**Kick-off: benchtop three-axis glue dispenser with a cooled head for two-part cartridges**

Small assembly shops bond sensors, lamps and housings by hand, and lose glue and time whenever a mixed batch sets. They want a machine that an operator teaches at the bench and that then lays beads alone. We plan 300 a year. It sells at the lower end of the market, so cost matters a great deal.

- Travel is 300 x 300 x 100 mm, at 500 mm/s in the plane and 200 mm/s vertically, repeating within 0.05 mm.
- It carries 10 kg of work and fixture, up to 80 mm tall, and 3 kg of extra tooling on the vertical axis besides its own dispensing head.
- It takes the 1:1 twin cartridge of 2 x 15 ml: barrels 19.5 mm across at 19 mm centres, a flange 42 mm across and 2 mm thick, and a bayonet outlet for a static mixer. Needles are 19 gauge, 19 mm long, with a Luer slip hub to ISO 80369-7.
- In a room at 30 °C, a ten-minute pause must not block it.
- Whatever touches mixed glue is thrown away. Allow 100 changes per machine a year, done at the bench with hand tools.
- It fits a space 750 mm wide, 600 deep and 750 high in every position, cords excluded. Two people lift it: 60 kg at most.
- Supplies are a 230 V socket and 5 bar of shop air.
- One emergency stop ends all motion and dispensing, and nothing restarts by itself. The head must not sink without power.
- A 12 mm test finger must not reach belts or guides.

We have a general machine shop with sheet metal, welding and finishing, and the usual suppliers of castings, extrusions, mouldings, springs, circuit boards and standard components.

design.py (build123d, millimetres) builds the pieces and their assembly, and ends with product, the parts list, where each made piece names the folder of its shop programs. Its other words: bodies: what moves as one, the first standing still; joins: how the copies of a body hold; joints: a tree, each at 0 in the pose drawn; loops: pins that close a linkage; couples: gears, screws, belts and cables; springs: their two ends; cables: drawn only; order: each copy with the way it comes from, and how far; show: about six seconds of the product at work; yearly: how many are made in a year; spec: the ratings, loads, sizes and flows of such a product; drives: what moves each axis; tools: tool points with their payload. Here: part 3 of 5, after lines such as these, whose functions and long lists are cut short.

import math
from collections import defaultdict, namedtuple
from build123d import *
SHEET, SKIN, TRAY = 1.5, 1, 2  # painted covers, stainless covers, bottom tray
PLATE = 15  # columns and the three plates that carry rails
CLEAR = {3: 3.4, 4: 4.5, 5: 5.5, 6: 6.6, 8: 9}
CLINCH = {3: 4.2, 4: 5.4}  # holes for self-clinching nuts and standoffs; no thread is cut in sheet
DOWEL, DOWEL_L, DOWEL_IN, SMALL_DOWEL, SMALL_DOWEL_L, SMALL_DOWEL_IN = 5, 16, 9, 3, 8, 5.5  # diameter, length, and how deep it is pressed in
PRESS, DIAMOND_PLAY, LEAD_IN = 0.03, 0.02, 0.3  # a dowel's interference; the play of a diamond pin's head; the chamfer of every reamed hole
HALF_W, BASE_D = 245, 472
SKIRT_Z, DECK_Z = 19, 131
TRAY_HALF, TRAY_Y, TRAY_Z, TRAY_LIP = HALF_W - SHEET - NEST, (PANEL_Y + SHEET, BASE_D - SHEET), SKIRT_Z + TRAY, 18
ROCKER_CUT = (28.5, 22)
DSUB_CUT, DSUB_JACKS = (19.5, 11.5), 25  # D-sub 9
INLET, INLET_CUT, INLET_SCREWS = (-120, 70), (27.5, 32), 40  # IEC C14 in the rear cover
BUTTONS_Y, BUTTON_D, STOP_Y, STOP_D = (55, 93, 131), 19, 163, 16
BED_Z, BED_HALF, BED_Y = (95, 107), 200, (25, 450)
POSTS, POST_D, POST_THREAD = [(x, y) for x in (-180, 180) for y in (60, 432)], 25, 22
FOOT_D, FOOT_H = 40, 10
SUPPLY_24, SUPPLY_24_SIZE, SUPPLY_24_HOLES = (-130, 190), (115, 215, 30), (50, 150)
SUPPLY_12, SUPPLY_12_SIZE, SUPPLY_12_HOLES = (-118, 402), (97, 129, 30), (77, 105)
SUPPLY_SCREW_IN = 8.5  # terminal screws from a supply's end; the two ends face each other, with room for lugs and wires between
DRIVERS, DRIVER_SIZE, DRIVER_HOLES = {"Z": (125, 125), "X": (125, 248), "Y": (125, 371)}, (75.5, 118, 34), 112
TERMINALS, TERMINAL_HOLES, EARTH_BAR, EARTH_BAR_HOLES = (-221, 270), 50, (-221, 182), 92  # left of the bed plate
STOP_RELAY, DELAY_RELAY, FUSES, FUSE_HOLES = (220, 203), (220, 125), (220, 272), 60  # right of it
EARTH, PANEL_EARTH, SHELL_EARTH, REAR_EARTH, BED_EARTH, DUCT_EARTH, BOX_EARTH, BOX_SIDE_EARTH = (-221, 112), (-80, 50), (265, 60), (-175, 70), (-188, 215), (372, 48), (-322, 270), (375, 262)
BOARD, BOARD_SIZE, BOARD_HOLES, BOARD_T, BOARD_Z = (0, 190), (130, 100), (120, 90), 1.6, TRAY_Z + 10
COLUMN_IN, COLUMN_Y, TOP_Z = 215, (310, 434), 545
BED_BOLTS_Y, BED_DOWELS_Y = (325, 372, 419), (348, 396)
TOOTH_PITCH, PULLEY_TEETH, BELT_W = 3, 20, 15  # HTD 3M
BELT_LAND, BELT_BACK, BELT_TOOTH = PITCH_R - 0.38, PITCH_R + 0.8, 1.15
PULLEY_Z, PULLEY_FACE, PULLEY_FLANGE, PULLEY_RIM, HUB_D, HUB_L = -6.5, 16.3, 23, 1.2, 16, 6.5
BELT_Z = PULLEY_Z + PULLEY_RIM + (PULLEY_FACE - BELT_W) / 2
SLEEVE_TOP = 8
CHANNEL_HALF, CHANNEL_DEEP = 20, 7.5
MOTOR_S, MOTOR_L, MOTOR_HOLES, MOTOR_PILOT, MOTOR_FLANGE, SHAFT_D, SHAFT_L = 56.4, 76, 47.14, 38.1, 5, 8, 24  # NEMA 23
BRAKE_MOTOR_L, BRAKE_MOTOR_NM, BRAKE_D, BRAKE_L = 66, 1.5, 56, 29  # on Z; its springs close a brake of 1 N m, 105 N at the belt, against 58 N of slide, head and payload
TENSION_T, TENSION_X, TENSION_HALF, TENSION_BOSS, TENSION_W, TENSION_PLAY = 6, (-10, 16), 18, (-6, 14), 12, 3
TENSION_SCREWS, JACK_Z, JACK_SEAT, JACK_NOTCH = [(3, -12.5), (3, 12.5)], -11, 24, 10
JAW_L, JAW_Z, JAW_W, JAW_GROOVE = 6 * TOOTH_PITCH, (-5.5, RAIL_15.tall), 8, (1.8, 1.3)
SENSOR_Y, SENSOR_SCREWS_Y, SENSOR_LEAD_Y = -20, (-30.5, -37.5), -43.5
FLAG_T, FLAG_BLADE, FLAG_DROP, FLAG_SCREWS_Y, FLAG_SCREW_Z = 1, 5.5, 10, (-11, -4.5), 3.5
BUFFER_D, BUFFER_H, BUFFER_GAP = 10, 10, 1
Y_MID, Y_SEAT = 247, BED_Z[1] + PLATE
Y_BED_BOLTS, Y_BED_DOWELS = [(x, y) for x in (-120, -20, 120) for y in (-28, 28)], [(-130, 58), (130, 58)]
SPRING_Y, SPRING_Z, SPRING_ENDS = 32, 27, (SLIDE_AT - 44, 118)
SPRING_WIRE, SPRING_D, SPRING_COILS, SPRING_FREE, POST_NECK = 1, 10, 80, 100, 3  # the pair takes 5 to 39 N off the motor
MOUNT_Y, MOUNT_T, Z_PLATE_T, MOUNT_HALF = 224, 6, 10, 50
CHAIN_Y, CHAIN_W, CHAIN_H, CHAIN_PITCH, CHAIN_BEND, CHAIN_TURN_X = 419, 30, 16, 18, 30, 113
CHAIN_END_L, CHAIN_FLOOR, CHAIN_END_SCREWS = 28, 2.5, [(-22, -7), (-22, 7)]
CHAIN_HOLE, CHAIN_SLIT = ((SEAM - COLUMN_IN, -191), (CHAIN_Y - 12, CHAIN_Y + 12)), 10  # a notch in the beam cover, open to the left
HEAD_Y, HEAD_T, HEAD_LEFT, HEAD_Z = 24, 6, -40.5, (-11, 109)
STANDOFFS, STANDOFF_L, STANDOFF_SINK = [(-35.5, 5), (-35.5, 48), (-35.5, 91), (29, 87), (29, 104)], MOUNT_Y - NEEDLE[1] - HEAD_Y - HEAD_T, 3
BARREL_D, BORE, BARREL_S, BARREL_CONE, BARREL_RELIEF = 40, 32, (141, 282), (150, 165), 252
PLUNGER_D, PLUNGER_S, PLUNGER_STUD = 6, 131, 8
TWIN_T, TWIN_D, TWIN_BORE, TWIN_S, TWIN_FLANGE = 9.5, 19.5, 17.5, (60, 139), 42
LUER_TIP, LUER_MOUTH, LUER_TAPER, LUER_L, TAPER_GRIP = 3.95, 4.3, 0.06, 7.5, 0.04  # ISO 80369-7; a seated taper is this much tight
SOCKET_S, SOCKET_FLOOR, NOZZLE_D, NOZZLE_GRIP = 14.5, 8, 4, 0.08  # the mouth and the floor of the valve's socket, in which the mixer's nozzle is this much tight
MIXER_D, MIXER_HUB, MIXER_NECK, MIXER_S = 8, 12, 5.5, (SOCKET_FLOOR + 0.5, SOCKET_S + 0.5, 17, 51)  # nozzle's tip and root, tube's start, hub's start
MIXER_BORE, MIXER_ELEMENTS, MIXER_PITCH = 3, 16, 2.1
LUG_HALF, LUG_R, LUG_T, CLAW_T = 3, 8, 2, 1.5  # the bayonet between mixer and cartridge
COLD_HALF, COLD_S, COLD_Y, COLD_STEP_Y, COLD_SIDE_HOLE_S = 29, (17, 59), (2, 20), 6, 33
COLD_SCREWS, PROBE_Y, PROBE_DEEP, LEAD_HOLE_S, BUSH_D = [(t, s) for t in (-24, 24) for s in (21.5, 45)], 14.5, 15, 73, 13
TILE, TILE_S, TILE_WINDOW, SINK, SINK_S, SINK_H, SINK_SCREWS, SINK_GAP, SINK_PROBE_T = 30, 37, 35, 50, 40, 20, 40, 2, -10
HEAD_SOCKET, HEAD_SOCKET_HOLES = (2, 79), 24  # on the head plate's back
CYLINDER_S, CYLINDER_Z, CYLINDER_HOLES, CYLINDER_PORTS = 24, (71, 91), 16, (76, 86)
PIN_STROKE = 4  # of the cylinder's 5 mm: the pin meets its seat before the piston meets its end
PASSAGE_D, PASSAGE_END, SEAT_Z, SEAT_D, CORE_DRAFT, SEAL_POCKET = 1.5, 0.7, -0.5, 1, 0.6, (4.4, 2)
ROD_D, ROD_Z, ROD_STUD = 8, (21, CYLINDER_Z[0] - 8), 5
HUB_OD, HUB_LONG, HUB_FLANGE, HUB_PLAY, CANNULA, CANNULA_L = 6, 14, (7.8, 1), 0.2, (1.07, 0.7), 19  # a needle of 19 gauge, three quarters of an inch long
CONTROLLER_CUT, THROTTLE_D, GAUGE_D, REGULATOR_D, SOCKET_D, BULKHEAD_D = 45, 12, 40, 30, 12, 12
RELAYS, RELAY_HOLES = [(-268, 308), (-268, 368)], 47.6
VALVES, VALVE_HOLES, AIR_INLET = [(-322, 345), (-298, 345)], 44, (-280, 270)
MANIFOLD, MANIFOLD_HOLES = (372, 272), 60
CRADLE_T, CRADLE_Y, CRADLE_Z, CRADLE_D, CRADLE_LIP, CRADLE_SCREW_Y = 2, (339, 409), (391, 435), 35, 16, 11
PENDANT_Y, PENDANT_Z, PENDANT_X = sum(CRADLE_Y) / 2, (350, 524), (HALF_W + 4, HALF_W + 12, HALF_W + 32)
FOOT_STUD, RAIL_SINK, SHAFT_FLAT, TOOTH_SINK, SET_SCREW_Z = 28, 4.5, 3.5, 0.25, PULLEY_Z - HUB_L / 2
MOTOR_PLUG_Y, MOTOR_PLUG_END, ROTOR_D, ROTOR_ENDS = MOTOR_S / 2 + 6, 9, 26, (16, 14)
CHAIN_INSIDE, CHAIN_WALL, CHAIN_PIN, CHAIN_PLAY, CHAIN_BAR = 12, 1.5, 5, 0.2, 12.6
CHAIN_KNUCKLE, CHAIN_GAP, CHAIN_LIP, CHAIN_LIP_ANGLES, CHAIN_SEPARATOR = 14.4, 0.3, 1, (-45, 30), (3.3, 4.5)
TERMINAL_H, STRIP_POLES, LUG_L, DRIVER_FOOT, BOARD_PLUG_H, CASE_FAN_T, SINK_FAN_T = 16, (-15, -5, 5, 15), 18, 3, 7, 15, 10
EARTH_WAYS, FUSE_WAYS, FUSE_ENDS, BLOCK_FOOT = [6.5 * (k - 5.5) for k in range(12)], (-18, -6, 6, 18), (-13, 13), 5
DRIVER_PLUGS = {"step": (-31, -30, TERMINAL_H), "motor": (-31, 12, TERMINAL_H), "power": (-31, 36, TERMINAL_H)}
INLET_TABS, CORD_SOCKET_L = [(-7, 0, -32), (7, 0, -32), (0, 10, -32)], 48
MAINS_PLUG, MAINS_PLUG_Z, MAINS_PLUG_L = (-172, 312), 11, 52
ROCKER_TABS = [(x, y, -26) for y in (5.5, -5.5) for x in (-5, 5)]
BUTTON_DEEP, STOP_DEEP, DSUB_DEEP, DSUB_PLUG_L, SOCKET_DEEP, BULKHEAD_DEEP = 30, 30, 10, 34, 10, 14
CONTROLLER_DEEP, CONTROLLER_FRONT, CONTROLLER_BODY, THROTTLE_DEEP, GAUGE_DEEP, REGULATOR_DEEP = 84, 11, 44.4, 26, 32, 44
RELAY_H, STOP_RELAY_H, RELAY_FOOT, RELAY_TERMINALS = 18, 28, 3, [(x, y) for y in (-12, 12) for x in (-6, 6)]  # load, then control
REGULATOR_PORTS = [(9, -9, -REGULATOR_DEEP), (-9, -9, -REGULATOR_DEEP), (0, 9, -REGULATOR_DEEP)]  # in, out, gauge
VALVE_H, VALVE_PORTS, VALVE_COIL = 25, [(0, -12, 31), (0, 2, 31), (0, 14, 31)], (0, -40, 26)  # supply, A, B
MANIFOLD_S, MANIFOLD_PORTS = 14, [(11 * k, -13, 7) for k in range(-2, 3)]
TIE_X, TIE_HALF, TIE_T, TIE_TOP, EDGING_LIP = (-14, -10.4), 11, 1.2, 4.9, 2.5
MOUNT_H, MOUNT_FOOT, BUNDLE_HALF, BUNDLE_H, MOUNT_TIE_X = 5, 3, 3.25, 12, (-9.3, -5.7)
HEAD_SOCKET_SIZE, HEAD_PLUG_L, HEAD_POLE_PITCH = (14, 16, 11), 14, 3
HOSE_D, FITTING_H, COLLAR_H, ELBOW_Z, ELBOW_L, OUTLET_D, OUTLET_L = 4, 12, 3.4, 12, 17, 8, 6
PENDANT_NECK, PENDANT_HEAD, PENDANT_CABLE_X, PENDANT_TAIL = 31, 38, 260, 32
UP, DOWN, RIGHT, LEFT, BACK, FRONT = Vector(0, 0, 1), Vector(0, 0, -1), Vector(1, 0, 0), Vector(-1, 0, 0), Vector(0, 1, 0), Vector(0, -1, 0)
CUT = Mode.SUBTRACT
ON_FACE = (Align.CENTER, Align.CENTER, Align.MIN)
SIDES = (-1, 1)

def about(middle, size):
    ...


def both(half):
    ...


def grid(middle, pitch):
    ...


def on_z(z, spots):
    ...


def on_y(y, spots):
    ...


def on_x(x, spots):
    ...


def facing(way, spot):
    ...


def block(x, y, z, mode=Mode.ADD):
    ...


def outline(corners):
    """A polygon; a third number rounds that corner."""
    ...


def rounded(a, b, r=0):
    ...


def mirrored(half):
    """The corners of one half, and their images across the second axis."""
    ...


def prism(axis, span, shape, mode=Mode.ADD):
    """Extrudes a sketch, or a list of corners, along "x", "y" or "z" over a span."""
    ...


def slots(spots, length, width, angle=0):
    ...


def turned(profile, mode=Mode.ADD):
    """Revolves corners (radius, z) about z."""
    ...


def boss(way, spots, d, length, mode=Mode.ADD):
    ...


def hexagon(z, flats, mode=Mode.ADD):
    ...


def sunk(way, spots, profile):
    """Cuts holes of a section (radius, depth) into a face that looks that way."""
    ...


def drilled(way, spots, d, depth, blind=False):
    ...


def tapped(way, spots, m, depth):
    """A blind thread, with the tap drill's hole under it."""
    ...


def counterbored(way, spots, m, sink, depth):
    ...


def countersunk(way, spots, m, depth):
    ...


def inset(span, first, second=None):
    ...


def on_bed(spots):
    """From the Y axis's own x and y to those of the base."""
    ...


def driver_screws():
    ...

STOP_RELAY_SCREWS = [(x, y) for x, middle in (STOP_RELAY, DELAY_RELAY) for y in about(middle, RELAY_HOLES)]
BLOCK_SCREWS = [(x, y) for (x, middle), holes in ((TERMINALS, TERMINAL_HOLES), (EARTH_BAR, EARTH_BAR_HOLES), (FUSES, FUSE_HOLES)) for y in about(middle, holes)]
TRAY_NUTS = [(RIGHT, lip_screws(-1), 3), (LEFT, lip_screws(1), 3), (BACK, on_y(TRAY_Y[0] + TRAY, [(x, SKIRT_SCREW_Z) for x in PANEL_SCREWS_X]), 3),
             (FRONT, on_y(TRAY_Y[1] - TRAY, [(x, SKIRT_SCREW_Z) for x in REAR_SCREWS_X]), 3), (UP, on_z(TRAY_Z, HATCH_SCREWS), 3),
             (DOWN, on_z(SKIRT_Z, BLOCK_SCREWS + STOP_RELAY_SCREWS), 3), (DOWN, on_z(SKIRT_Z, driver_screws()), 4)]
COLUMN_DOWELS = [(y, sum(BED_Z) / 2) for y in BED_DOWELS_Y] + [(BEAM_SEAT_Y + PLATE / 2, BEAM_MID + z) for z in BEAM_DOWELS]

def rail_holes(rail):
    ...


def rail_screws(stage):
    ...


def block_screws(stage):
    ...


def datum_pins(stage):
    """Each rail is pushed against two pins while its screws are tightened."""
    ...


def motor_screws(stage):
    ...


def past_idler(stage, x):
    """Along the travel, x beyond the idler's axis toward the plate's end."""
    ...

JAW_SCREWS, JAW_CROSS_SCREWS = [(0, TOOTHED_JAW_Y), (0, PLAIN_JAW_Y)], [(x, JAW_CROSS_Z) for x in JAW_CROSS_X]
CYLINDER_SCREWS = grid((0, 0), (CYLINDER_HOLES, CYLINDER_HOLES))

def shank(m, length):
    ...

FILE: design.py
def make_dowel(d, length):
    with BuildPart() as dowel:
        boss(UP, [(0, 0, 0)], d, length)
        chamfer(dowel.edges().filter_by(GeomType.CIRCLE), d / 10)
    return dowel.part


def make_diamond_pin(d, length, shank_l):
    """A round shank, a neck, and a head that is ground to a slip fit; the head keeps two lands, and is relieved along x."""
    r, head, edge, land, reach = d / 2, (d - DIAMOND_PLAY) / 2, d / 10, 0.15 * d, 0.35 * d
    with BuildPart() as pin:
        turned([(0, 0), (r - edge, 0), (r, edge), (r, shank_l - edge), (r - edge, shank_l - edge), (r - edge, shank_l + edge), (head, shank_l + edge), (head, length - edge), (r - edge, length), (0, length)])
        for side in SIDES:
            prism("z", (shank_l, length), [(side * x, y) for x, y in ((land, -r), (d, -r), (d, r), (land, r), (reach, 0))], CUT)
    return pin.part


def make_stud(m, length):
    with BuildPart() as stud:
        boss(UP, [(0, 0, 0)], m, length)
    return stud.part


def make_nut(d, flats, high):
    with BuildPart() as nut:
        hexagon((0, high), flats)
        boss(UP, [(0, 0, 0)], d, high, CUT)
    return nut.part


def make_clinch_nut(m, d, high):
    with BuildPart() as nut:
        turned([(m / 2, -0.9), (CLINCH[m] / 2, -0.9), (CLINCH[m] / 2, 0), (d / 2, 0), (d / 2, high), (m / 2, high)])
    return nut.part


def make_edging(window, walls):
    """A rubber channel round a window; z = 0 on one face of so many sheets."""
    frame = lambda grown: rounded(inset(window[0], -grown), inset(window[1], -grown), 4 + grown)
    with BuildPart() as edging:
        prism("z", (0, walls * SHEET), frame(0))
        for z in ((-1, 0), (walls * SHEET, walls * SHEET + 1)):
            prism("z", z, frame(EDGING_LIP))
        prism("z", (-1, walls * SHEET + 1), frame(-1), CUT)
    return edging.part


def make_chain_edging():
    """It follows the three sides of the beam cover's notch, and its membrane closes round the lines."""
    (mouth, end), y = CHAIN_HOLE
    with BuildPart() as edging:
        add(make_edging(((-HALF_W, end), y), 1))
        prism("z", (0, 1), rounded((-HALF_W, end), y, 4))
        prism("z", (0, 1), rounded(about((mouth + end) / 2, CHAIN_SLIT), inset(y, 1.2), 2), CUT)
        block((-2 * HALF_W, mouth), inset(y, -2 * EDGING_LIP), both(2 * SHEET), CUT)
    return edging.part


def make_ring(d, bore, high):
    with BuildPart() as ring:
        turned(rounded((bore / 2, d / 2), (0, high)))
    return ring.part


def make_o_ring(bore, cord):
    with BuildPart() as ring:
        Torus((bore + cord) / 2, cord / 2)
    return ring.part


def make_head_standoff():
    with BuildPart() as standoff:
        hexagon((0, STANDOFF_L), 7)
        turned([*shank(4, MOUNT_T), (2, 0), (0, 0)])
        tapped(UP, [(0, 0, STANDOFF_L)], 4, 10)
    return standoff.part


def make_foot():
    with BuildPart() as foot:
        turned([(0, 0), (FOOT_D / 2, 0, 1.5), (FOOT_D / 2, FOOT_H - 4), (8, FOOT_H), (4, FOOT_H), (4, FOOT_H + FOOT_STUD), (0, FOOT_H + FOOT_STUD)])
    return foot.part


# ---------------------------------------------------------------- bought: guides and drives
def rail_section(rail, play=0):
    half, top = rail.width / 2 + play, rail.height + play
    return mirrored([(half, 0), (half, top - 4), (half - 0.8, top - 3.2), (half - 0.8, top - 2.4), (half, top - 1.6), (half, top)])


def make_rail(rail):
    with BuildPart() as bar:
        prism("x", both(rail.length / 2), rail_section(rail))
        counterbored(UP, [(x, 0, rail.height) for x in rail_holes(rail)], 3, RAIL_SINK, rail.height)
    return bar.part


def make_guide_block(rail):
    with BuildPart() as guide:
        block(both(rail.steel_l / 2), both(rail.block_w / 2), (rail.gap, rail.tall))
        block(both(rail.block_l / 2), inset(both(rail.block_w / 2), 0.5), (rail.gap, rail.tall - 0.5))
        prism("x", both(rail.block_l / 2), rail_section(rail, 0.04), CUT)
        drilled(UP, on_z(rail.tall, grid((0, 0), (rail.bx, rail.by))), 3, rail.deep, blind=True)
    return guide.part


def make_motor(long, brake=0):
    """z = 0 on its flange."""
    half, corners = MOTOR_S / 2, grid((0, 0), (MOTOR_HOLES, MOTOR_HOLES))
    with BuildPart() as motor:
        prism("z", (-long, 0), rounded(both(half), both(half), 4))
        for x, y in corners:
            prism("z", (-long, -MOTOR_FLANGE), rounded(about(1.2 * x, 20), about(1.2 * y, 20), 5), CUT)
        if brake:
            boss(DOWN, [(0, 0, -long)], BRAKE_D, brake)
        boss(UP, [(0, 0, 0)], MOTOR_PILOT, 1.6)
        block(both(8), (half, MOTOR_PLUG_Y), about(MOTOR_PLUG_END - long, 10))
        drilled(UP, on_z(0, corners), 5.1, MOTOR_FLANGE)
        drilled(UP, [(0, 0, 1.6)], SHAFT_D + 0.06, long + brake - 5)
        boss(DOWN, [(0, 0, 0.5 - ROTOR_ENDS[1])], ROTOR_D + 0.4, long - sum(ROTOR_ENDS) + 1, CUT)
    return motor.part


def make_motor_shaft(long, brake=0):
    end = 7 - long - brake
    with BuildPart() as shaft:
        turned([(0, end), (SHAFT_D / 2, end), (SHAFT_D / 2, SHAFT_L - 0.5), (SHAFT_D / 2 - 0.5, SHAFT_L), (0, SHAFT_L)])
        boss(DOWN, [(0, 0, -ROTOR_ENDS[1])], ROTOR_D, long - sum(ROTOR_ENDS))
        block((SHAFT_FLAT, SHAFT_D), both(SHAFT_D), (SHAFT_L - 21, SHAFT_L), CUT)
    return shaft.part


def toothed_wheel():
    low, high = PULLEY_Z + PULLEY_RIM, PULLEY_Z + PULLEY_RIM + PULLEY_FACE
    with BuildSketch() as teeth:
        Circle(BELT_LAND)
        with PolarLocations(BELT_LAND - TOOTH_SINK, PULLEY_TEETH, 180 / PULLEY_TEETH):
            Circle(BELT_TOOTH - TOOTH_SINK + 0.1, mode=CUT)
    prism("z", (low, high), teeth.sketch)
    boss(UP, [(0, 0, PULLEY_Z), (0, 0, high)], PULLEY_FLANGE, PULLEY_RIM)


def make_pulley():
    with BuildPart() as pulley:
        toothed_wheel()
        boss(DOWN, [(0, 0, PULLEY_Z)], HUB_D, HUB_L)
        boss(UP, [(0, 0, PULLEY_Z - HUB_L)], SHAFT_D + 0.02, 30, CUT)
        for way in (RIGHT, BACK):
            boss(way, [(0, 0, SET_SCREW_Z)], 4, HUB_D, CUT)
    return pulley.part


def make_idler():
    with BuildPart() as idler:
        toothed_wheel()
        turned([(0, PULLEY_Z), (6.5, PULLEY_Z), (6.5, PULLEY_Z + 1), (4.03, PULLEY_Z + 1), (4.03, SLEEVE_TOP - 2), (6.5, SLEEVE_TOP - 2), (6.5, 20), (0, 20)], CUT)
    return idler.part


def make_idler_sleeve():
    """The inner rings of the idler's two ball bearings, with the spacer between them."""
    with BuildPart() as sleeve:
        turned([(2.55, -CHANNEL_DEEP), (5, -CHANNEL_DEEP), (5, PULLEY_Z + 0.85), (4, PULLEY_Z + 0.85), (4, SLEEVE_TOP - 1.85), (5, SLEEVE_TOP - 1.85), (5, SLEEVE_TOP), (2.55, SLEEVE_TOP)])
    return sleeve.part


def make_belt(stage):
    r, between = BELT_LAND - TOOTH_SINK, 2 * stage.pulleys
    turns = [math.radians((k + 0.5) * 360 / PULLEY_TEETH) for k in range(PULLEY_TEETH // 2)]
    with BuildPart() as belt:
        with BuildSketch(Plane.XY.offset(BELT_Z)):
            SlotCenterToCenter(between, 2 * BELT_BACK)
            SlotCenterToCenter(between, 2 * BELT_LAND, mode=CUT)
            with GridLocations(TOOTH_PITCH, 2 * r, between // TOOTH_PITCH, 2):
                Circle(BELT_TOOTH - TOOTH_SINK)
            with Locations(*[(side * (stage.pulleys + r * math.sin(a)), r * math.cos(a)) for side in SIDES for a in turns]):
                Circle(BELT_TOOTH - TOOTH_SINK)
        extrude(amount=BELT_W)
    return belt.part


def make_home_sensor():
    x = both(3.5)
    with BuildPart() as sensor:
        block(x, (SENSOR_LEAD_Y - 3, SENSOR_Y), (0, 3))
        block(x, about(SENSOR_Y, 14), (0, 12))
        block(x, about(SENSOR_Y, 5), (2, 12), CUT)
        drilled(UP, [(0, y, 3) for y in SENSOR_SCREWS_Y], 3.2, 3)
    return sensor.part


def make_buffer():
    with BuildPart() as buffer:
        turned([*shank(4, 6), (2, 0), (BUFFER_D / 2, 0), (BUFFER_D / 2, BUFFER_H, 1), (0, BUFFER_H)])
    return buffer.part


def make_spring_post(seat):
    """It stands at the height seat over the rail seat, and has its neck where the spring hangs."""
    low, high = (z - seat for z in about(SPRING_Z, SPRING_D + 0.4))
    with BuildPart() as post:
        turned([*shank(4, 6), (2, 0), (3.5, 0), (3.5, low), (POST_NECK / 2, low), (POST_NECK / 2, high), (2.5, high), (2.5, high + 0.8), (0, high + 0.8)])
    return post.part

# ---------------------------------------------------------------- bought: cable chain; each link runs along x from its first pin, and bends toward +z
def chain_fork(x):
    """Two round cheeks, flush with the chain's sides, each with a pin on its inside."""
    inner = CHAIN_W / 2 - CHAIN_WALL
    boss(BACK, [(x, -inner, 0)], CHAIN_KNUCKLE + 2 * CHAIN_PLAY, 2 * inner, CUT)
    for side in SIDES:
        boss(BACK * side, [(x, side * inner, 0)], CHAIN_H, CHAIN_WALL)
        boss(FRONT * side, [(x, side * inner, 0)], CHAIN_PIN, inner - CHAIN_INSIDE)


def chain_knuckle(x):
    """Two eyes that snap between the cheeks of a fork."""
    outer = CHAIN_W / 2 - CHAIN_WALL - CHAIN_PLAY
    for side in SIDES:
        boss(BACK * side, [(x, side * outer, 0)], CHAIN_H + 2 * CHAIN_PLAY, CHAIN_W / 2, CUT)
        boss(BACK * side, [(x, side * CHAIN_INSIDE, 0)], CHAIN_KNUCKLE, outer - CHAIN_INSIDE)
    boss(BACK, [(x, -outer, 0)], CHAIN_PIN + 0.3, 2 * outer, CUT)


def make_chain_link():
    """Its back is closed: a curved lip runs under the back of the link before it. The backs meet just past straight, and the cross bars in the tightest bend."""
    top, bar = CHAIN_H / 2, about(CHAIN_PITCH / 2, CHAIN_BAR)
    with BuildPart() as link:
        prism("y", both(CHAIN_W / 2), [(CHAIN_GAP, -top), (CHAIN_PITCH, -top), (CHAIN_PITCH, 0), (bar[1], top), (bar[0], top), (0, 0)])
        block((0, CHAIN_PITCH), both(CHAIN_INSIDE), both(top - CHAIN_WALL), CUT)
        with BuildSketch(Plane.XZ):
            Circle(CHAIN_KNUCKLE / 2)
            Circle(CHAIN_KNUCKLE / 2 - CHAIN_LIP, mode=CUT)
            add(outline([(0, 0), *[(CHAIN_H * math.sin(a), -CHAIN_H * math.cos(a)) for a in map(math.radians, CHAIN_LIP_ANGLES)]]), mode=Mode.INTERSECT)
        extrude(amount=CHAIN_INSIDE, both=True)
        chain_knuckle(0)
        chain_fork(CHAIN_PITCH)
    return link.part


def make_separator_link():
    with BuildPart() as link:
        add(make_chain_link())
        block(about(CHAIN_PITCH / 2, 6), CHAIN_SEPARATOR, both(CHAIN_H / 2 - CHAIN_WALL))  # in every second link it parts the Z motor's lines from the head's
    return link.part


def make_chain_end(hinge):
    """hinge: a fork at the chain's fixed end, a knuckle at its moving one."""
    top, floor, tie, inner = CHAIN_H / 2, CHAIN_FLOOR - CHAIN_H / 2, TIE_X[1] + 1, CHAIN_W / 2 - CHAIN_WALL
    with BuildPart() as end:
        prism("y", both(CHAIN_W / 2), [(-CHAIN_END_L, -top), (0, -top), (0, top), (TIE_X[0], top, 4), (-CHAIN_END_L, floor + 2)])
        block((-CHAIN_END_L, 0), both(CHAIN_INSIDE), both(top), CUT)
        for x in ((-CHAIN_END_L, tie), ((CHAIN_BAR - CHAIN_PITCH) / 2, 0)):  # room for the cable tie, and for the link to swing
            block(x, both(inner), both(top), CUT)
        block((-CHAIN_END_L, 12 - CHAIN_END_L), both(CHAIN_W / 2), (-top, floor))
        block((12 - CHAIN_END_L, tie), both(TIE_HALF), (TIE_T - top, floor))  # tongue for the cable tie
        hinge(0)
        countersunk(UP, on_z(floor, CHAIN_END_SCREWS), 3, CHAIN_FLOOR)
    return end.part


def make_cable_tie(x, half, z, r=0):
    """It lies over the span x, round what is this half wide, fills the span z and has corners of radius r."""
    with BuildPart() as tie:
        prism("x", x, rounded(both(half + TIE_T), inset(z, -TIE_T), r + TIE_T))
        prism("x", x, rounded(both(half), z, r), CUT)
        block(inset(x, -1), both(3), (z[1] + TIE_T - r / 5, z[1] + 4.5))
    return tie.part


def make_tie_mount():
    """Its screw is at the origin; the tie passes under its tongue."""
    with BuildPart() as mount:
        prism("z", (0, MOUNT_FOOT), rounded(both(4.5), both(4), 1))
        block((MOUNT_TIE_X[0] - 1, -4), both(BUNDLE_HALF), (TIE_T, MOUNT_H))
        countersunk(UP, [(0, 0, MOUNT_FOOT)], 3, MOUNT_FOOT)
    return mount.part


# ---------------------------------------------------------------- bought: electrics in the base
def supply_terminals(size):
    """Line, neutral and earth, then the minus and the plus terminals, at the rear end."""
    count = 9 if size == SUPPLY_24_SIZE else 7
    return [((k - count // 2) * 9.5, size[1] / 2 - SUPPLY_SCREW_IN, TERMINAL_H) for k in range(count)]


def make_supply(size, holes, m):
    wide, long, high = size
    with BuildPart() as supply:
        block(both(wide / 2), both(long / 2), (0, high))
        block(both(wide / 2), (long / 2 - 17, long / 2), (TERMINAL_H - 2, high), CUT)
        boss(DOWN, supply_terminals(size), 6.5, 2)
        prism("z", (high - 1, high), slots([(8 * k, y) for k in range(-4, 5) for y in (-long / 4, long / 8)], long / 4, 3, 90), CUT)
        drilled(DOWN, on_z(0, grid((0, 0), holes)), m, 6)
    return supply.part


def make_driver():
    wide, long, high = DRIVER_SIZE
    with BuildPart() as driver:
        block(both(wide / 2), both(long / 2), (0, DRIVER_FOOT))
        block((12 - wide / 2, wide / 2), inset(both(long / 2), 8), (0, high))
        for (x, y, z), length in zip(DRIVER_PLUGS.values(), (30, 22, 12)):
            block(about(x, 11), about(y, length), (0, z))
        prism("z", (high - 6, high), slots([(x, 0) for x in range(0, 36, 6)], long, 3, 90), CUT)
        prism("z", (0, DRIVER_FOOT), slots([(0, y) for y in both(DRIVER_HOLES / 2 + 3)], 10.5, 4.5, 90), CUT)
    return driver.part


def terminal_block(wide, holes, terminals, screw):
    """A block that lies along y between its two screws."""
    block(both(min(wide, 22) / 2), both(holes / 2 + 5), (0, BLOCK_FOOT))
    block(both(wide / 2), both(holes / 2 - 4), (0, TERMINAL_H - 2))
    boss(DOWN, on_z(TERMINAL_H, terminals), screw, 2)
    drilled(UP, [(0, y, BLOCK_FOOT) for y in both(holes / 2)], CLEAR[3], BLOCK_FOOT)


def make_terminal_strip():
    with BuildPart() as strip:
        terminal_block(22, TERMINAL_HOLES, [(x, y) for y in STRIP_POLES for x in both(6)], 6.5)
    return strip.part


def make_earth_bar():
    with BuildPart() as bar:
        terminal_block(9, EARTH_BAR_HOLES, [(0, y) for y in EARTH_WAYS], 5)
    return bar.part


def make_fuse_block():
    with BuildPart() as fuses:
        terminal_block(34, FUSE_HOLES, [(x, y) for y in FUSE_WAYS for x in FUSE_ENDS], 6.5)
        for y in FUSE_WAYS:
            block(both(8), about(y, 5), (0, TERMINAL_H + 10))
    return fuses.part


def make_earth_lug():
    with BuildPart() as lug:
        prism("z", (0, 0.8), slots([(0, 4)], 16, 8, 90))
        boss(BACK, [(0, 7, 2.5)], 5, LUG_L - 7)
        drilled(UP, [(0, 0, 0.8)], 4.3, 0.8)
    return lug.part


def make_fan(side, deep, screws, hole):
    with BuildPart() as fan:
        prism("z", (0, deep), rounded(both(side / 2), both(side / 2), 3))
        turned(rounded((0.26 * side, 0.47 * side), (0, deep)), CUT)
        block(both(0.48 * side), both(1.5), (0, 2))
        block(both(1.5), both(0.48 * side), (0, 2))
        with Locations((0, 0, deep / 2 + 1)), PolarLocations(0.34 * side, 7):
            Box(0.22 * side, 0.24 * side, 0.8, rotation=(35, 0, 0))
        drilled(UP, on_z(deep, grid((0, 0), (screws, screws))), hole, deep)
    return fan.part


# ---------------------------------------------------------------- bought: panel units; z = 0 on the panel's outside
def make_mains_inlet():  # IEC 60320 C14
    with BuildPart() as inlet:
        prism("z", (0, 3), mirrored([(15.5, -18, 2), (25, -4, 3), (25, 4, 3), (15.5, 18, 2)]))
        prism("z", (-24, 0), rounded(both(INLET_CUT[0] / 2 - 0.2), both(INLET_CUT[1] / 2 - 0.2), 2))
        prism("z", (-14, 3), rounded(both(12.1), about(5, 16.2), 3), CUT)
        for x, y, z in INLET_TABS:
            block(about(x, 4.8), about(y, 0.8), (z, -24))
        countersunk(UP, [(x, 0, 3) for x in both(INLET_SCREWS / 2)], 3, 3)
    return inlet.part


def make_cord_socket():  # IEC 60320 C13
    with BuildPart() as socket:
        prism("z", (-14, 3), rounded(both(12.1), about(5, 16.2), 3))
        prism("z", (3, 30), rounded(both(13), about(5, 19), 5))
        boss(UP, [(0, 5, 30)], 11, CORD_SOCKET_L - 30)
    return socket.part


def make_mains_plug():
    """It lies on its side, with its cord toward +x."""
    with BuildPart() as plug:
        prism("z", (0, 2 * MAINS_PLUG_Z), [(0, -17, 4), (22, -17, 12), (36, -6), (36, 6), (22, 17, 12), (0, 17, 4)])
        boss(RIGHT, [(36, 0, MAINS_PLUG_Z)], 11, MAINS_PLUG_L - 36)
        for y, z in ((-7, -4), (7, -4), (0, 6)):
            block((-18, 0), about(y, 1.5), about(MAINS_PLUG_Z + z, 6.3))
    return plug.part


def make_rocker_frame():
    (wide, high), end = ROCKER_CUT, ROCKER_CUT[0] / 2
    with BuildPart() as frame:
        prism("z", (0, 2.2), rounded(both(15.5), both(12.5), 1))
        block(both(end - 0.1), both(high / 2 - 0.1), (-17, 0))
        for side in SIDES:  # snap wedges
            prism("y", both(4.5), [(side * (end - 0.2), -SHEET), (side * (end + 0.5), -SHEET), (side * (end - 0.2), -11)])
        block(both(wide / 2 - 3), both(high / 2 - 2), (-3, 2.2), CUT)
        for x, y, z in ROCKER_TABS:
            block(about(x, 0.8), about(y, 6.3), (z, -17))
    return frame.part


def make_rocker():
    half = ROCKER_CUT[0] / 2 - 3.1
    with BuildPart() as rocker:
        prism("y", both(ROCKER_CUT[1] / 2 - 2.1), [(-half, -3), (half, -3), (half, 6), (0, 3.2, 12), (-half, 2.8)])
    return rocker.part


def make_push_button():
    r = BUTTON_D / 2
    with BuildPart() as button:
        turned([(0, -BUTTON_DEEP), (r - 1.5, -BUTTON_DEEP), (r - 1.5, -16), (r, -16), (r, 0), (r + 1.5, 0), (r + 1.5, 0.8), (r - 1, 2), (7.6, 2), (7.6, 0.5), (7.2, 0.5), (7.2, 2.3), (0, 2.3)])
    return button.part


def make_stop_body():
    r = STOP_D / 2
    with BuildPart() as body:
        turned([(0, -STOP_DEEP), (r - 0.5, -STOP_DEEP), (r - 0.5, -10), (r, -10), (r, 0), (r + 2, 0), (r + 2, 4), (5, 4), (5, 8), (0, 8)])
    return body.part


def make_stop_head():
    with BuildPart() as head:
        turned([(0, 8), (12.5, 8, 1), (12.5, 17.5, 3), (5, 19.5), (0, 19.5)])
        with Locations((0, 0, 12)), PolarLocations(13.1, 12):
            Cylinder(1.2, 12, mode=CUT)
    return head.part


def make_pendant_socket():  # D-sub 9
    with BuildPart() as socket:
        prism("z", (0, 1), rounded(both(15.4), both(6.25), 1))
        prism("z", (-DSUB_DEEP, 0), rounded(both(DSUB_CUT[0] / 2 - 0.2), both(DSUB_CUT[1] / 2 - 0.2), 2.5))
        prism("z", (1, 6), mirrored([(7.4, -4, 2), (8.6, 4, 2)]))
        drilled(UP, [(x, 0, 1) for x in both(DSUB_JACKS / 2)], 3.1, 1)
    return socket.part


def make_jack_post():
    with BuildPart() as post:
        hexagon((0, 5), 4.7)
        turned([*shank(3, 6), (1.5, 0), (0, 0)])
        drilled(UP, [(0, 0, 5)], 2.8, 4)
    return post.part


def make_pendant_plug():
    """Moulded D-sub 9 plug with two thumb screws; z = 0 on its socket's flange."""
    with BuildPart() as plug:
        prism("y", both(6.5), mirrored([(9.5, 0), (9.5, 5), (16, 5, 1), (16, 16, 2), (7.5, 16), (6.5, 26, 2)]))
        prism("z", (0, 5), mirrored([(7.4, -4, 2), (8.6, 4, 2)]), CUT)
        turned([(0, 26), (4.5, 26), (3.5, DSUB_PLUG_L), (0, DSUB_PLUG_L)])
        boss(UP, [(x, 0, 16) for x in both(DSUB_JACKS / 2)], 5.5, 20)
        boss(DOWN, [(x, 0, 5) for x in both(DSUB_JACKS / 2)], 2.8, 3.5)
    return plug.part


def make_controller():
    half, front = CONTROLLER_BODY / 2, CONTROLLER_FRONT
    with BuildPart() as case:
        prism("z", (0, front), rounded(both(24), both(24), 1.5))
        chamfer(case.faces().sort_by(Axis.Z)[-1].edges(), 0.8)
        block(both(half), both(half), (-CONTROLLER_DEEP + 2, 0))
        boss(UP, [(x, y, -CONTROLLER_DEEP) for x in both(15) for y in (-15, -5, 5, 15)], 6, 2)
        block(both(20.5), (-8, 20.5), (front - 0.6, front), CUT)
        for side in SIDES:  # a tooth of the clamp's ratchet
            block(both(5), (side * (half - 0.6), side * half), (-SHEET - 10, -SHEET - 7), CUT)
        prism("z", (front, front + 0.6), slots([(x, -14.5) for x in (-15, -5, 5, 15)], 8, 5.5))
    return case.part


def make_controller_window():
    with BuildPart() as window:
        block(both(20.5), (-8, 20.5), (CONTROLLER_FRONT - 0.6, CONTROLLER_FRONT - 0.1))
    return window.part


def make_controller_clamp():
    half = CONTROLLER_BODY / 2
    with BuildPart() as clamp:
        block(both(half + 2), both(half + 2), (-SHEET - 10, -SHEET))
        block(both(half), both(half), (-SHEET - 10, -SHEET), CUT)
        for side in SIDES:
            prism("x", both(4.5), [(side * half, -SHEET - 7), (side * half, -SHEET - 10), (side * (half - 0.5), -SHEET - 10)])
    return clamp.part


def make_throttle():
    r = THROTTLE_D / 2
    with BuildPart() as throttle:
        turned([(0, -THROTTLE_DEEP), (r - 0.5, -THROTTLE_DEEP), (r - 0.5, -9), (r, -9), (r, 0), (3.5, 0), (3.5, 10), (5, 10), (5, 17), (4.3, 17.7), (0, 17.7)])
        hexagon((0, 3), 14)
        hexagon((4.5, 7), 9)
    return throttle.part


def make_gauge():
    r = GAUGE_D / 2
    with BuildPart() as gauge:
        turned([(0, -GAUGE_DEEP), (4.5, -GAUGE_DEEP), (4.5, -20), (r - 0.5, -20), (r - 0.5, -9), (r, -9), (r, 0), (r + 2, 0), (r + 2, 5, 2), (r - 2, 5), (r - 2, 0.5), (0, 0.5)])
    return gauge.part


def make_gauge_dial():
    with BuildPart() as dial:
        boss(UP, [(0, 0, 0.5)], GAUGE_D - 4, 1)
        with Locations((0, 0, 1.5)), PolarLocations(GAUGE_D / 2 - 5, 11, -45, 297):
            Box(3.5, 0.6, 0.6, mode=CUT)
    return dial.part


def make_gauge_pointer():
    with BuildPart() as pointer:
        boss(UP, [(0, 0, 1.5)], 4.5, 1.5)
        prism("z", (2.2, 2.8), [(-10.3, -9.9), (-9.9, -10.3), (5.5, 4), (4, 5.5)])
    return pointer.part


def make_regulator():
    with BuildPart() as regulator:
        prism("z", (6 - REGULATOR_DEEP, -SHEET), rounded(both(17), both(17), 4))
        boss(UP, REGULATOR_PORTS, 8, 6)
        boss(UP, [(0, 0, -SHEET)], REGULATOR_D, SHEET + 9)
        turned([(0, 9), (13.5, 9), (12, 32, 2), (0, 32)])
        with Locations((0, 0, 23)), PolarLocations(13.2, 14):
            Cylinder(1.3, 22, mode=CUT)
    return regulator.part


def make_regulator_ring():
    with BuildPart() as ring:
        turned([(REGULATOR_D / 2, 0), (19, 0), (19, 2), (18, 2), (18, 7), (REGULATOR_D / 2, 7)])
        with Locations((0, 0, 4.5)), PolarLocations(18.6, 12):
            Cylinder(1.4, 5, mode=CUT)
    return ring.part


def make_probe_socket():  # GX12
    r = SOCKET_D / 2
    with BuildPart() as socket:
        turned([(0, -SOCKET_DEEP), (r - 1, -SOCKET_DEEP), (r - 1, -7), (r, -7), (r, 0), (r + 1.5, 0), (r + 1.5, 2), (r, 2), (r, 7), (r - 1.2, 7), (r - 1.2, 1), (0, 1)])
        boss(UP, [(x, 0, 1) for x in both(2)], 1, 5)
    return socket.part


def make_fitting(d, flats, deep):
    """A push-in fitting, on a thread that reaches this deep under its seat."""
    with BuildPart() as fitting:
        hexagon((0, 6), flats)
        turned([(0, -deep), (d / 2 - 0.8, -deep), (d / 2, 0.8 - deep), (d / 2, 0), (5.5, 0), (5.5, FITTING_H), (0, FITTING_H)])
        boss(UP, [(0, 0, -deep)], 3, deep + FITTING_H, CUT)
    return fitting.part


def make_release_collar():
    with BuildPart() as collar:
        turned([(HOSE_D / 2, 0), (3.7, 0), (3.7, 1.6), (5.7, 1.6), (5.7, COLLAR_H, 0.6), (HOSE_D / 2, COLLAR_H)])
    return collar.part


def make_air_valve(ports):
    """z = 0 on the wall; its coil lies toward -y. It exhausts through a silencer of its own."""
    with BuildPart() as valve:
        block(both(9), both(VALVE_HOLES / 2 + 5), (0, VALVE_H))
        block(both(10), about(VALVE_COIL[1], 26), (2, VALVE_COIL[2]))
        boss(DOWN, VALVE_PORTS[:ports], 8, 6)
        drilled(UP, [(0, y, VALVE_H) for y in both(VALVE_HOLES / 2)], CLEAR[3], VALVE_H)
    return valve.part


def make_air_manifold():
    """z = 0 on the wall."""
    with BuildPart() as manifold:
        block(both(MANIFOLD_HOLES / 2 + 4), both(MANIFOLD_S / 2), (0, MANIFOLD_S))
        boss(BACK, MANIFOLD_PORTS, 9, 6)
        drilled(UP, [(x, 0, MANIFOLD_S) for x in both(MANIFOLD_HOLES / 2)], CLEAR[3], MANIFOLD_S)
    return manifold.part


def make_relay(high, terminals):
    with BuildPart() as relay:
        block(both(12.5), both(RELAY_HOLES / 2 + 5), (0, RELAY_FOOT))
        block(both(12.5), both(RELAY_HOLES / 2 - 4.5), (0, high - 2))
        boss(DOWN, on_z(high, terminals), 6.5, 2)
        drilled(UP, [(0, y, RELAY_FOOT) for y in both(RELAY_HOLES / 2)], CLEAR[3], RELAY_FOOT)
    return relay.part


def pendant_outline(shrink=0):
    neck, head, (low, high) = PENDANT_NECK - shrink, PENDANT_HEAD - shrink, inset(PENDANT_Z, shrink)
    return mirrored([(neck, low, 8), (neck, CRADLE_Z[1]), (head, CRADLE_Z[1], 1.5), (head, high, 8)])


def make_pendant_back():
    """y = 0 in its middle."""
    with BuildPart() as back:
        prism("x", PENDANT_X[:2], pendant_outline())
        prism("x", PENDANT_X[:2], mirrored([(16, PENDANT_Z[1]), (13, PENDANT_Z[1] + 13, 4)]))
        prism("x", PENDANT_X[:2], slots([(0, PENDANT_Z[1] + 6)], 14, 5), CUT)
        prism("x", about(PENDANT_CABLE_X, 14), mirrored([(7, PENDANT_Z[0] - 22, 2), (16, PENDANT_Z[0] - 12, 2), (16, PENDANT_Z[0])]))
        boss(DOWN, [(PENDANT_CABLE_X, 0, PENDANT_Z[0] - 22)], 9, PENDANT_TAIL - 22)
    return back.part


def make_pendant_front():
    face = PENDANT_X[2]
    with BuildPart() as front:
        prism("x", (PENDANT_X[1], face - 0.8), pendant_outline())
        block((face - 1.6, face), both(28), (PENDANT_Z[1] - 52, PENDANT_Z[1] - 14), CUT)  # display and keys
        with Locations(facing(RIGHT, (face - 0.8, 0, PENDANT_Z[0] + 62))), GridLocations(11, 14, 5, 8):
            Box(8.5, 10, 0.8, align=ON_FACE)
    return front.part


# ---------------------------------------------------------------- bought: on the head
def outlet_taper(tight=0):
    """Radius and s of the cartridge's outlet, at its root and at its end."""
    return [((OUTLET_D + tight) / 2, TWIN_S[0]), ((OUTLET_D + tight - LUER_TAPER * OUTLET_L) / 2, TWIN_S[0] - OUTLET_L)]


def make_cartridge():
    """Two claws beside its outlet take the mixer's lugs with a quarter turn, and draw it onto the taper."""
    (low, high), claw = TWIN_S, LUG_R + 0.2
    with BuildPart() as cartridge:
        boss(UP, [(t, 0, low) for t in both(TWIN_T)], TWIN_D, high - low)
        boss(UP, [(0, 0, high)], TWIN_FLANGE, BARREL_S[0] - high)
        block(both(TWIN_T), both(claw + CLAW_T), (low, low + 1.5))
        block(both(LUG_HALF), both(claw + CLAW_T), (low - LUG_T - CLAW_T, low))
        block(both(LUG_HALF), both(claw), (low - LUG_T, low), CUT)
        boss(DOWN, [(0, 0, low)], MIXER_HUB + 0.4, LUG_T + CLAW_T, CUT)
        turned([(0, low), *outlet_taper(TAPER_GRIP), (0, low - OUTLET_L)])
        boss(UP, [(t, 0, low + 1) for t in both(TWIN_T)], TWIN_BORE, high, CUT)
        boss(UP, [(t, 0, low - OUTLET_L) for t in both(1.8)], 2.4, OUTLET_L + 1.5, CUT)
    return cartridge.part


def make_cartridge_piston():
    with BuildPart() as piston:
        turned([(0, -7), (TWIN_BORE / 2 - 0.02, -7), (TWIN_BORE / 2 - 0.02, 4), (PLUNGER_D / 2 - 0.02, 4), (PLUNGER_D / 2 - 0.02, 0), (0, 0)])
    return piston.part


def make_mixer():
    """Its stepped nozzle is trimmed back to the step of 4 mm."""
    (tip, root, tube, hub), top, nozzle = MIXER_S, TWIN_S[0], (NOZZLE_D + NOZZLE_GRIP) / 2
    r, bore, seat = MIXER_D / 2, MIXER_BORE / 2, top - OUTLET_L - 0.5
    with BuildPart() as mixer:
        turned([(PASSAGE_D / 2, tip), (nozzle - 0.4, tip), (nozzle, tip + 0.8), (nozzle, root), (MIXER_NECK / 2, root), (MIXER_NECK / 2, tube), (r, tube), (r, hub), (MIXER_HUB / 2, hub),
                (MIXER_HUB / 2, top), *outlet_taper(), (outlet_taper()[1][0], seat), (bore, seat - 0.8), (bore, root), (PASSAGE_D / 2, root - 2)])
        for side in SIDES:
            prism("z", (top - LUG_T, top), [(-LUG_HALF, side * 5), (LUG_HALF, side * 5), (LUG_HALF, side * (LUG_R - 0.6)), (0, side * LUG_R), (-LUG_HALF, side * (LUG_R - 0.6))])
        for k in range(MIXER_ELEMENTS):
            with Locations(Location((0, 0, root + MIXER_PITCH * (k + 0.6)), (0, 0, 90 * k))):
                Box(MIXER_BORE + 0.5, 0.4, MIXER_PITCH - 0.1)
    return mixer.part


def make_needle():
    """z = 0 on the mouth of its female Luer, ISO 80369-7; four ribs stiffen the nose of its hub."""
    r, rim, end, socket = HUB_OD / 2, HUB_FLANGE[0] / 2, -HUB_LONG - CANNULA_L, LUER_MOUTH - LUER_TAPER * LUER_L
    tube, bore = (d / 2 for d in CANNULA)
    with BuildPart() as needle:
        turned([(0, 0), (rim, 0), (rim, -HUB_FLANGE[1]), (r, -HUB_FLANGE[1]), (r, 5 - HUB_LONG), (1.5, -HUB_LONG), (tube, -HUB_LONG), (tube, end), (0, end)])
        with Locations((0, 0, 1 - HUB_LONG)), PolarLocations(0, 2, angular_range=180):
            Box(HUB_OD - 0.5, 1, 4, align=ON_FACE)
        sunk(UP, [(0, 0, 0)], [(LUER_MOUTH / 2, 0), (socket / 2, LUER_L), (bore, HUB_LONG - 2), (bore, -end)])
    return needle.part


def make_cooler_tile():
    with BuildPart() as tile:
        block(both(TILE / 2), both(TILE / 2), (0, HEAD_Y - COLD_Y[1]))
    return tile.part


def make_heat_sink():
    with BuildPart() as sink:
        block(both(SINK / 2), both(SINK / 2), (0, SINK_H))
        with Locations((0, 0, 6)), GridLocations(3.6, 0, 9, 1):
            Box(2.4, SINK, SINK_H, align=ON_FACE, mode=CUT)
        drilled(UP, on_z(SINK_H, grid((0, 0), (SINK_SCREWS, SINK_SCREWS))), CLEAR[3], SINK_H)
        drilled(FRONT, [(SINK_PROBE_T, -SINK / 2, 3)], 3.1, PROBE_DEEP)
    return sink.part


def make_head_socket():
    """z = 0 on the head plate; its plug comes from -x."""
    long, wide, high = HEAD_SOCKET_SIZE
    with BuildPart() as socket:
        block(both(long / 2), both(wide / 2), (0, high))
        prism("z", (0, 3), slots([(0, 0)], HEAD_SOCKET_HOLES + 7, 7, 90))
        block((-long / 2, 0), both(wide / 2 - 1), (1, high - 1), CUT)
        drilled(UP, [(0, y, 3) for y in both(HEAD_SOCKET_HOLES / 2)], CLEAR[3], 3)
    return socket.part


def make_head_plug():
    _, wide, high = HEAD_SOCKET_SIZE
    with BuildPart() as plug:
        block((-HEAD_PLUG_L, 0), both(wide / 2 - 1), (1, high - 1))
    return plug.part


def make_cable_bush():
    r = BUSH_D / 2
    with BuildPart() as bush:
        turned([(r - 1, 1), (r + 1.2, 1), (r + 1.2, 0), (r, 0), (r, -HEAD_T), (r + 0.5, -HEAD_T), (r, -HEAD_T - 0.6), (r - 1, -HEAD_T - 0.6)])
    return bush.part


def make_probe():
    with BuildPart() as probe:
        boss(UP, [(0, 0, -PROBE_DEEP)], 3, PROBE_DEEP + 2)
    return probe.part


def make_cylinder():
    (low, high), half = CYLINDER_Z, CYLINDER_S / 2
    with BuildPart() as cylinder:
        prism("z", CYLINDER_Z, rounded(both(half), both(half), 2))
        for x, y in ((half, -3.5), (half, 3.5), (-3.5, -half), (3.5, -half)):  # sensor grooves
            block(about(x, 3), about(y, 3), CYLINDER_Z, CUT)
        drilled(DOWN, [(0, 0, low)], 6.06, high - low - 2)
        drilled(UP, on_z(high, CYLINDER_SCREWS), 3, 8)
        drilled(LEFT, [(-half, 0, z) for z in CYLINDER_PORTS], 5, 4.5)
        drilled(LEFT, [(-half, 0, z) for z in CYLINDER_PORTS], 1.5, half)
    return cylinder.part


def make_cylinder_rod():
    with BuildPart() as rod:
        boss(UP, [(0, 0, ROD_Z[1])], 6, CYLINDER_Z[1] - 2 - PIN_STROKE - ROD_Z[1])
        drilled(DOWN, [(0, 0, ROD_Z[1])], 3, 7)
    return rod.part


def make_elbow():
    """A one-way throttle; z = 0 on the port, and the hose comes from +y."""
    with BuildPart() as elbow:
        turned([(0.75, -3.5), (2.5, -3.5), (2.5, 0), (4.6, 0), (4.6, 17), (0, 17), (0, ELBOW_Z), (0.75, ELBOW_Z)])
        boss(BACK, [(0, 0, ELBOW_Z)], 7, ELBOW_L)
        boss(BACK, [(0, 7, ELBOW_Z)], 10.5, ELBOW_L - 7)
        boss(BACK, [(0, -0.75, ELBOW_Z)], 2.5, ELBOW_L + 1, CUT)
    return elbow.part


def make_elbow_needle():
    with BuildPart() as needle:
        hexagon((17, 19), 8)
        hexagon((19, 21), 6)
        turned([(0, 21), (1.8, 21), (1.8, 23), (3, 23), (3, 26), (0, 26)])
    return needle.part


def make_relief_valve():
    with BuildPart() as valve:
        turned([*shank(5, 5), (2.5, 0), (1.5, 0), (1.5, 11), (0, 11)])
        hexagon((0, 6), 7)
        with Locations(facing(FRONT, (0, 0, 17.5))):  # pull ring
            Torus(8.3, 0.7)
    return valve.part


# ---------------------------------------------------------------- where every copy goes, in the order of assembly
PLACES, BODIES, JOINS = defaultdict(list), defaultdict(list, frame=[]), []
HERE = Location()


def listed(vector):
    return [round(v, 4) for v in vector]


class Bench:
    """A frame in which pieces are placed, the body that they belong to, and the steps that they are added to."""

    def __init__(self, at=HERE, body="frame", steps=None):
        self.at, self.body, self.steps = at, body, [] if steps is None else steps

    def on(self, at=HERE, body=None):
        return Bench(self.at * at, body or self.body, self.steps)

    def point(self, spot):
        return listed((self.at * Pos(*spot)).position)

    def way(self, vector):
        return listed((self.at * Pos(vector)).position - self.at.position)

    def step(self, copies, way, travel=60):
        """way: the side that they come from, or several moves from their place outward."""
        how = {"path": [self.way(move) for move in way]} if isinstance(way, list) else {"from": self.way(way), "travel": travel}
        self.steps.append({"put": copies, **(how if self.steps else {})})
        return copies

    def group(self, name, way, travel=60):
        aside = Bench(self.at, self.body)
        self.steps.append({"group": name, "steps": aside.steps})
        self.step(["@" + name], way, travel)
        return aside

    def place(self, name, at=HERE, body=None):
        PLACES[name].append(self.at * at)
        BODIES[body or self.body].append(f"{name}-{len(PLACES[name])}")
        return BODIES[body or self.body][-1]

    def put(self, name, way=UP, places=(HERE,), travel=60):
        return self.step([self.place(name, at) for at in places], way, travel)

    def unit(self, names, way=UP, travel=60):
        return self.step([self.place(name) for name in names], way, travel)

    def screw(self, name, way, spots, travel=None):
        return self.put(name, way, [facing(way, spot) for spot in spots], travel or int(name.split("x")[-1]) + 6)

    def nut(self, name, turn=0):
        """Behind a panel."""
        return self.put(name, DOWN, [facing(DOWN, (0, 0, -SHEET)) * Rot(0, 0, turn)], 35)


def join(copies, other, how):
    JOINS.extend([copy, other, how] for copy in copies)


def at_spots(spots):
    return [Pos(*spot) for spot in spots]


def fit_rocker(panel, sheet):
    join(panel.unit(["Rocker frame", "Rocker"], travel=35)[:1], sheet, "snap")


def clinch(bench, sheet, way, spots, m=3):
    """Self-clinching nuts on the face of a sheet that looks that way."""
    join(bench.put(f"Clinch nut M{m}", way, [facing(way, spot) for spot in spots], 8), sheet, "press")


def fit_dowels(bench, host, way, mouths, name, deep):
    """Pressed this deep into a face of the host that looks that way."""
    join(bench.put(name, way, [facing(way, spot) * Pos(0, 0, -deep) for spot in mouths], deep + 10), host, "press")


def fit_locators(bench, host, way, mouths, size="5x16", deep=DOWEL_IN):
    """A round dowel and a diamond pin, whose relief looks at the dowel and takes up the error in their distance."""
    first, second = (Vector(*spot) for spot in mouths)
    fit_dowels(bench, host, way, mouths[:1], f"Dowel {size}", deep)
    join(bench.put(f"Diamond pin {size}", way, [Plane(second - way * deep, x_dir=first - second, z_dir=way).location], deep + 10), host, "press")


def fit_band(bench, name, at, how):
    band = [bench.place(name, at)]
    bench.steps.append({"put": band, "in_place": how})
    return band


def fit_line_tie(seat):
    mount, = seat.put("Tie mount", travel=15)
    seat.screw("Countersunk screw M3x8", UP, [(0, 0, MOUNT_FOOT)])
    join(fit_band(seat, "Line tie", HERE, "tied"), mount, "tie")


def fit_edging(name, at):
    fit_band(BASE, name, at, "wound")  # bent together and pushed onto the sheet's edge


def fit_earth(bench, sheet, way, spot, t=SHEET):
    """A clinched stud with one lug and a serrated nut, on a spot that is left unpainted; returns where the wire enters the lug."""
    inside = bench.on(facing(way, spot) * Rot(0, 0, -90))
    join(inside.put("Earth stud", DOWN, [Pos(0, 0, -t)], 15), sheet, "press")
    inside.put("Earth lug", travel=15)
    inside.put("Earth nut", UP, [Pos(0, 0, 0.8)], 15)
    return inside.point((0, LUG_L, 2.5))


def fit_fitting(port, name):
    return port.step([port.place(name), port.place("Release collar", Pos(0, 0, FITTING_H))], UP, 25)


def fit_drive(bench, stage, axis, plate, name, at, body):
    """A rail plate with its rails, motor, tensioner, idler, belt, belt clamp, guide blocks and sensor; returns the names of motor, shaft, pulley, idler, belt and toothed jaw."""
    rail, flange_z = stage.rail, -PLATE
    fit_dowels(bench, *bench.put(plate), UP, on_z(0, datum_pins(stage)), "Dowel 3x8", SMALL_DOWEL_IN)
    bench.put(f"Rail {rail.width}", UP, at_spots((0, y, 0) for y in both(stage.spread)), 20)
    bench.screw(f"Cap screw M3x{rail.screw}", UP, on_z(rail.height - RAIL_SINK, rail_screws(stage)))
    drive = bench.on(Pos(stage.motor * stage.pulleys, 0, 0)).group(f"{axis} motor", DOWN, 35)
    motor = drive.step([drive.place(name, Pos(0, 0, flange_z)), drive.place(f"{name} shaft", Pos(0, 0, flange_z), f"{axis} rotor")], UP)
    rotor = drive.on(body=f"{axis} rotor")
    pulley = rotor.put("Pulley", UP, travel=30)
    rotor.screw("Set screw M4x4", RIGHT, [(SHAFT_FLAT + 4, 0, SET_SCREW_Z)])
    rotor.screw("Set screw M4x4", BACK, [(0, SHAFT_D / 2 + 4, SET_SCREW_Z)])
    bench.screw("Cap screw M5x16", DOWN, on_z(flange_z - MOTOR_FLANGE, motor_screws(stage)))
    end = bench.on(Pos(past_idler(stage, 0), 0, 0) * Rot(0, 0, 90 + 90 * stage.motor))
    end.put("Tensioner", DOWN, travel=15)
    end.screw("Button screw M4x12", DOWN, on_z(-PLATE - TENSION_T, TENSION_SCREWS))
    idler = end.step([end.place("Idler", body=f"{axis} idler"), end.place("Idler sleeve")], UP, 25)
    end.screw("Button screw M5x25", UP, [(0, 0, SLEEVE_TOP)])
    belt = fit_band(bench, f"Belt {4 * stage.pulleys + PULLEY_TEETH * TOOTH_PITCH}", HERE, "wound")
    end.screw("Cap screw M3x16", RIGHT, [(JACK_SEAT, 0, JACK_Z)], 35)
    clamp = bench.on(Pos(at, 0, 0), body)
    jaw = clamp.put("Toothed jaw", UP, travel=30)
    clamp.put("Plain jaw", UP, travel=30)
    clamp.screw("Cap screw M3x16", FRONT, on_y(BELT_LAND - JAW_W, JAW_CROSS_SCREWS))
    for x in about(at, 2 * stage.blocks):
        bench.on(body=body).put(f"Guide block {rail.width}", RIGHT, at_spots((x, y, 0) for y in both(stage.spread)), stage.sensor + 30 - x)
    bench.put("Home sensor", UP, [Pos(stage.sensor, 0, 0)], 20)
    bench.screw("Button screw M3x8", UP, [(stage.sensor, y, 3) for y in SENSOR_SCREWS_Y])
    return motor + pulley + idler[:1] + belt + jaw

def fit_slide(bench, stage, name, block_screw, jaw_screw, seat, dowels=None):
    """bench: between the guide blocks; seat: where the slide's screws bear, over its underside. Its dowels are pressed in before it goes onto the blocks."""
    slide = bench.on(Pos(0, 0, stage.rail.tall))
    if dowels:
        aside = slide.group(name.lower(), UP, 40)
        fit_locators(aside, *aside.put(name), UP, dowels)
    else:
        slide.put(name, UP, travel=40)
    slide.screw(block_screw, UP, on_z(seat[0], block_screws(stage)))
    slide.screw(jaw_screw, UP, on_z(seat[1], JAW_SCREWS))
    slide.put("Home flag", UP, [Pos(stage.nose, 0, 0)], 25)
    slide.screw("Button screw M3x6", RIGHT, [(stage.nose + FLAG_T, y, FLAG_SCREW_Z) for y in FLAG_SCREWS_Y])


def fit_buffers(bench, way, spots):
    bench.put("Buffer", way, [facing(way, spot) for spot in spots], 10)


# The tray and its electrics. Every screw of the drives, slides and head goes in with medium threadlocker.
BASE = Bench()
BASE.put("Bottom tray")
for way, spots, m in TRAY_NUTS:
    clinch(BASE, "Bottom tray-1", way, spots, m)
tray_lug = fit_earth(BASE, "Bottom tray-1", UP, (*EARTH, TRAY_Z), TRAY)
BASE.put("Post", UP, at_spots(on_z(TRAY_Z, POSTS)))
for k, spot in enumerate(POSTS):
    foot = BASE.on(Pos(*spot, 0)).group(f"foot {k + 1}", DOWN, 25)
    foot.put("Foot")
    foot.put("Nut M8", UP, [facing(DOWN, (0, 0, SKIRT_Z))], 30)
supply_24, terminals, earth_bar, fuses, stop_relay = (BASE.on(Pos(*spot, TRAY_Z)) for spot in (SUPPLY_24, TERMINALS, EARTH_BAR, FUSES, STOP_RELAY))
(supply_12, delay_relay), board = [BASE.on(Pos(*spot, TRAY_Z) * Rot(0, 0, 180)) for spot in (SUPPLY_12, DELAY_RELAY)], BASE.on(Pos(*BOARD, BOARD_Z))
supply_24.put("Supply 24 V")
BASE.screw("Button screw M4x6", DOWN, on_z(SKIRT_Z, grid(SUPPLY_24, SUPPLY_24_HOLES)))
supply_12.put("Supply 12 V")
BASE.screw("Button screw M3x4", DOWN, on_z(SKIRT_Z, grid(SUPPLY_12, SUPPLY_12_HOLES)))  # no screw may enter this supply by more than 2
BASE.put("Stepper driver", UP, at_spots(on_z(TRAY_Z, DRIVERS.values())))
BASE.screw("Button screw M4x8", UP, on_z(TRAY_Z + DRIVER_FOOT, driver_screws()))
terminals.put("Terminal strip")
earth_bar.put("Earth bar")
fuses.put("Fuse block")
BASE.screw("Button screw M3x10", UP, on_z(TRAY_Z + BLOCK_FOOT, BLOCK_SCREWS))
stop_relay.put("Stop relay")
delay_relay.put("Delay relay")
BASE.screw("Button screw M3x8", UP, on_z(TRAY_Z + RELAY_FOOT, STOP_RELAY_SCREWS))
card = board.group("board", UP)  # it is screwed from below, like the supplies, and is drawn out through a window of the bed plate
card.put("Controller board")
card.put("Board standoff", DOWN, at_spots(on_z(TRAY_Z - BOARD_Z, grid((0, 0), BOARD_HOLES))), 12)
card.screw("Button screw M3x6", UP, on_z(BOARD_T, grid((0, 0), BOARD_HOLES)))
BASE.screw("Button screw M3x6", DOWN, on_z(SKIRT_Z, grid(BOARD, BOARD_HOLES)))

# Bed plate and Y axis
bed_plate = BASE.group("bed plate", UP)
bed_plate.put("Bed plate")
fit_locators(bed_plate, "Bed plate-1", UP, on_z(BED_Z[1], on_bed(Y_BED_DOWELS)))
for side in SIDES:
    fit_locators(bed_plate, "Bed plate-1", RIGHT * side, on_x(side * COLUMN_IN, COLUMN_DOWELS[:len(BED_DOWELS_Y)]))
bed_earth = bed_plate.on(Pos(*BED_EARTH, BED_Z[1]))
bed_earth.put("Earth lug", travel=15)
bed_earth.put("Earth screw", UP, [Pos(0, 0, 0.8)], 15)
BASE.screw("Cap screw M8x25", UP, on_z(BED_Z[1], POSTS))
Y_STAGE = BASE.on(Plane((0, Y_MID, Y_SEAT), x_dir=FRONT, z_dir=UP).location)
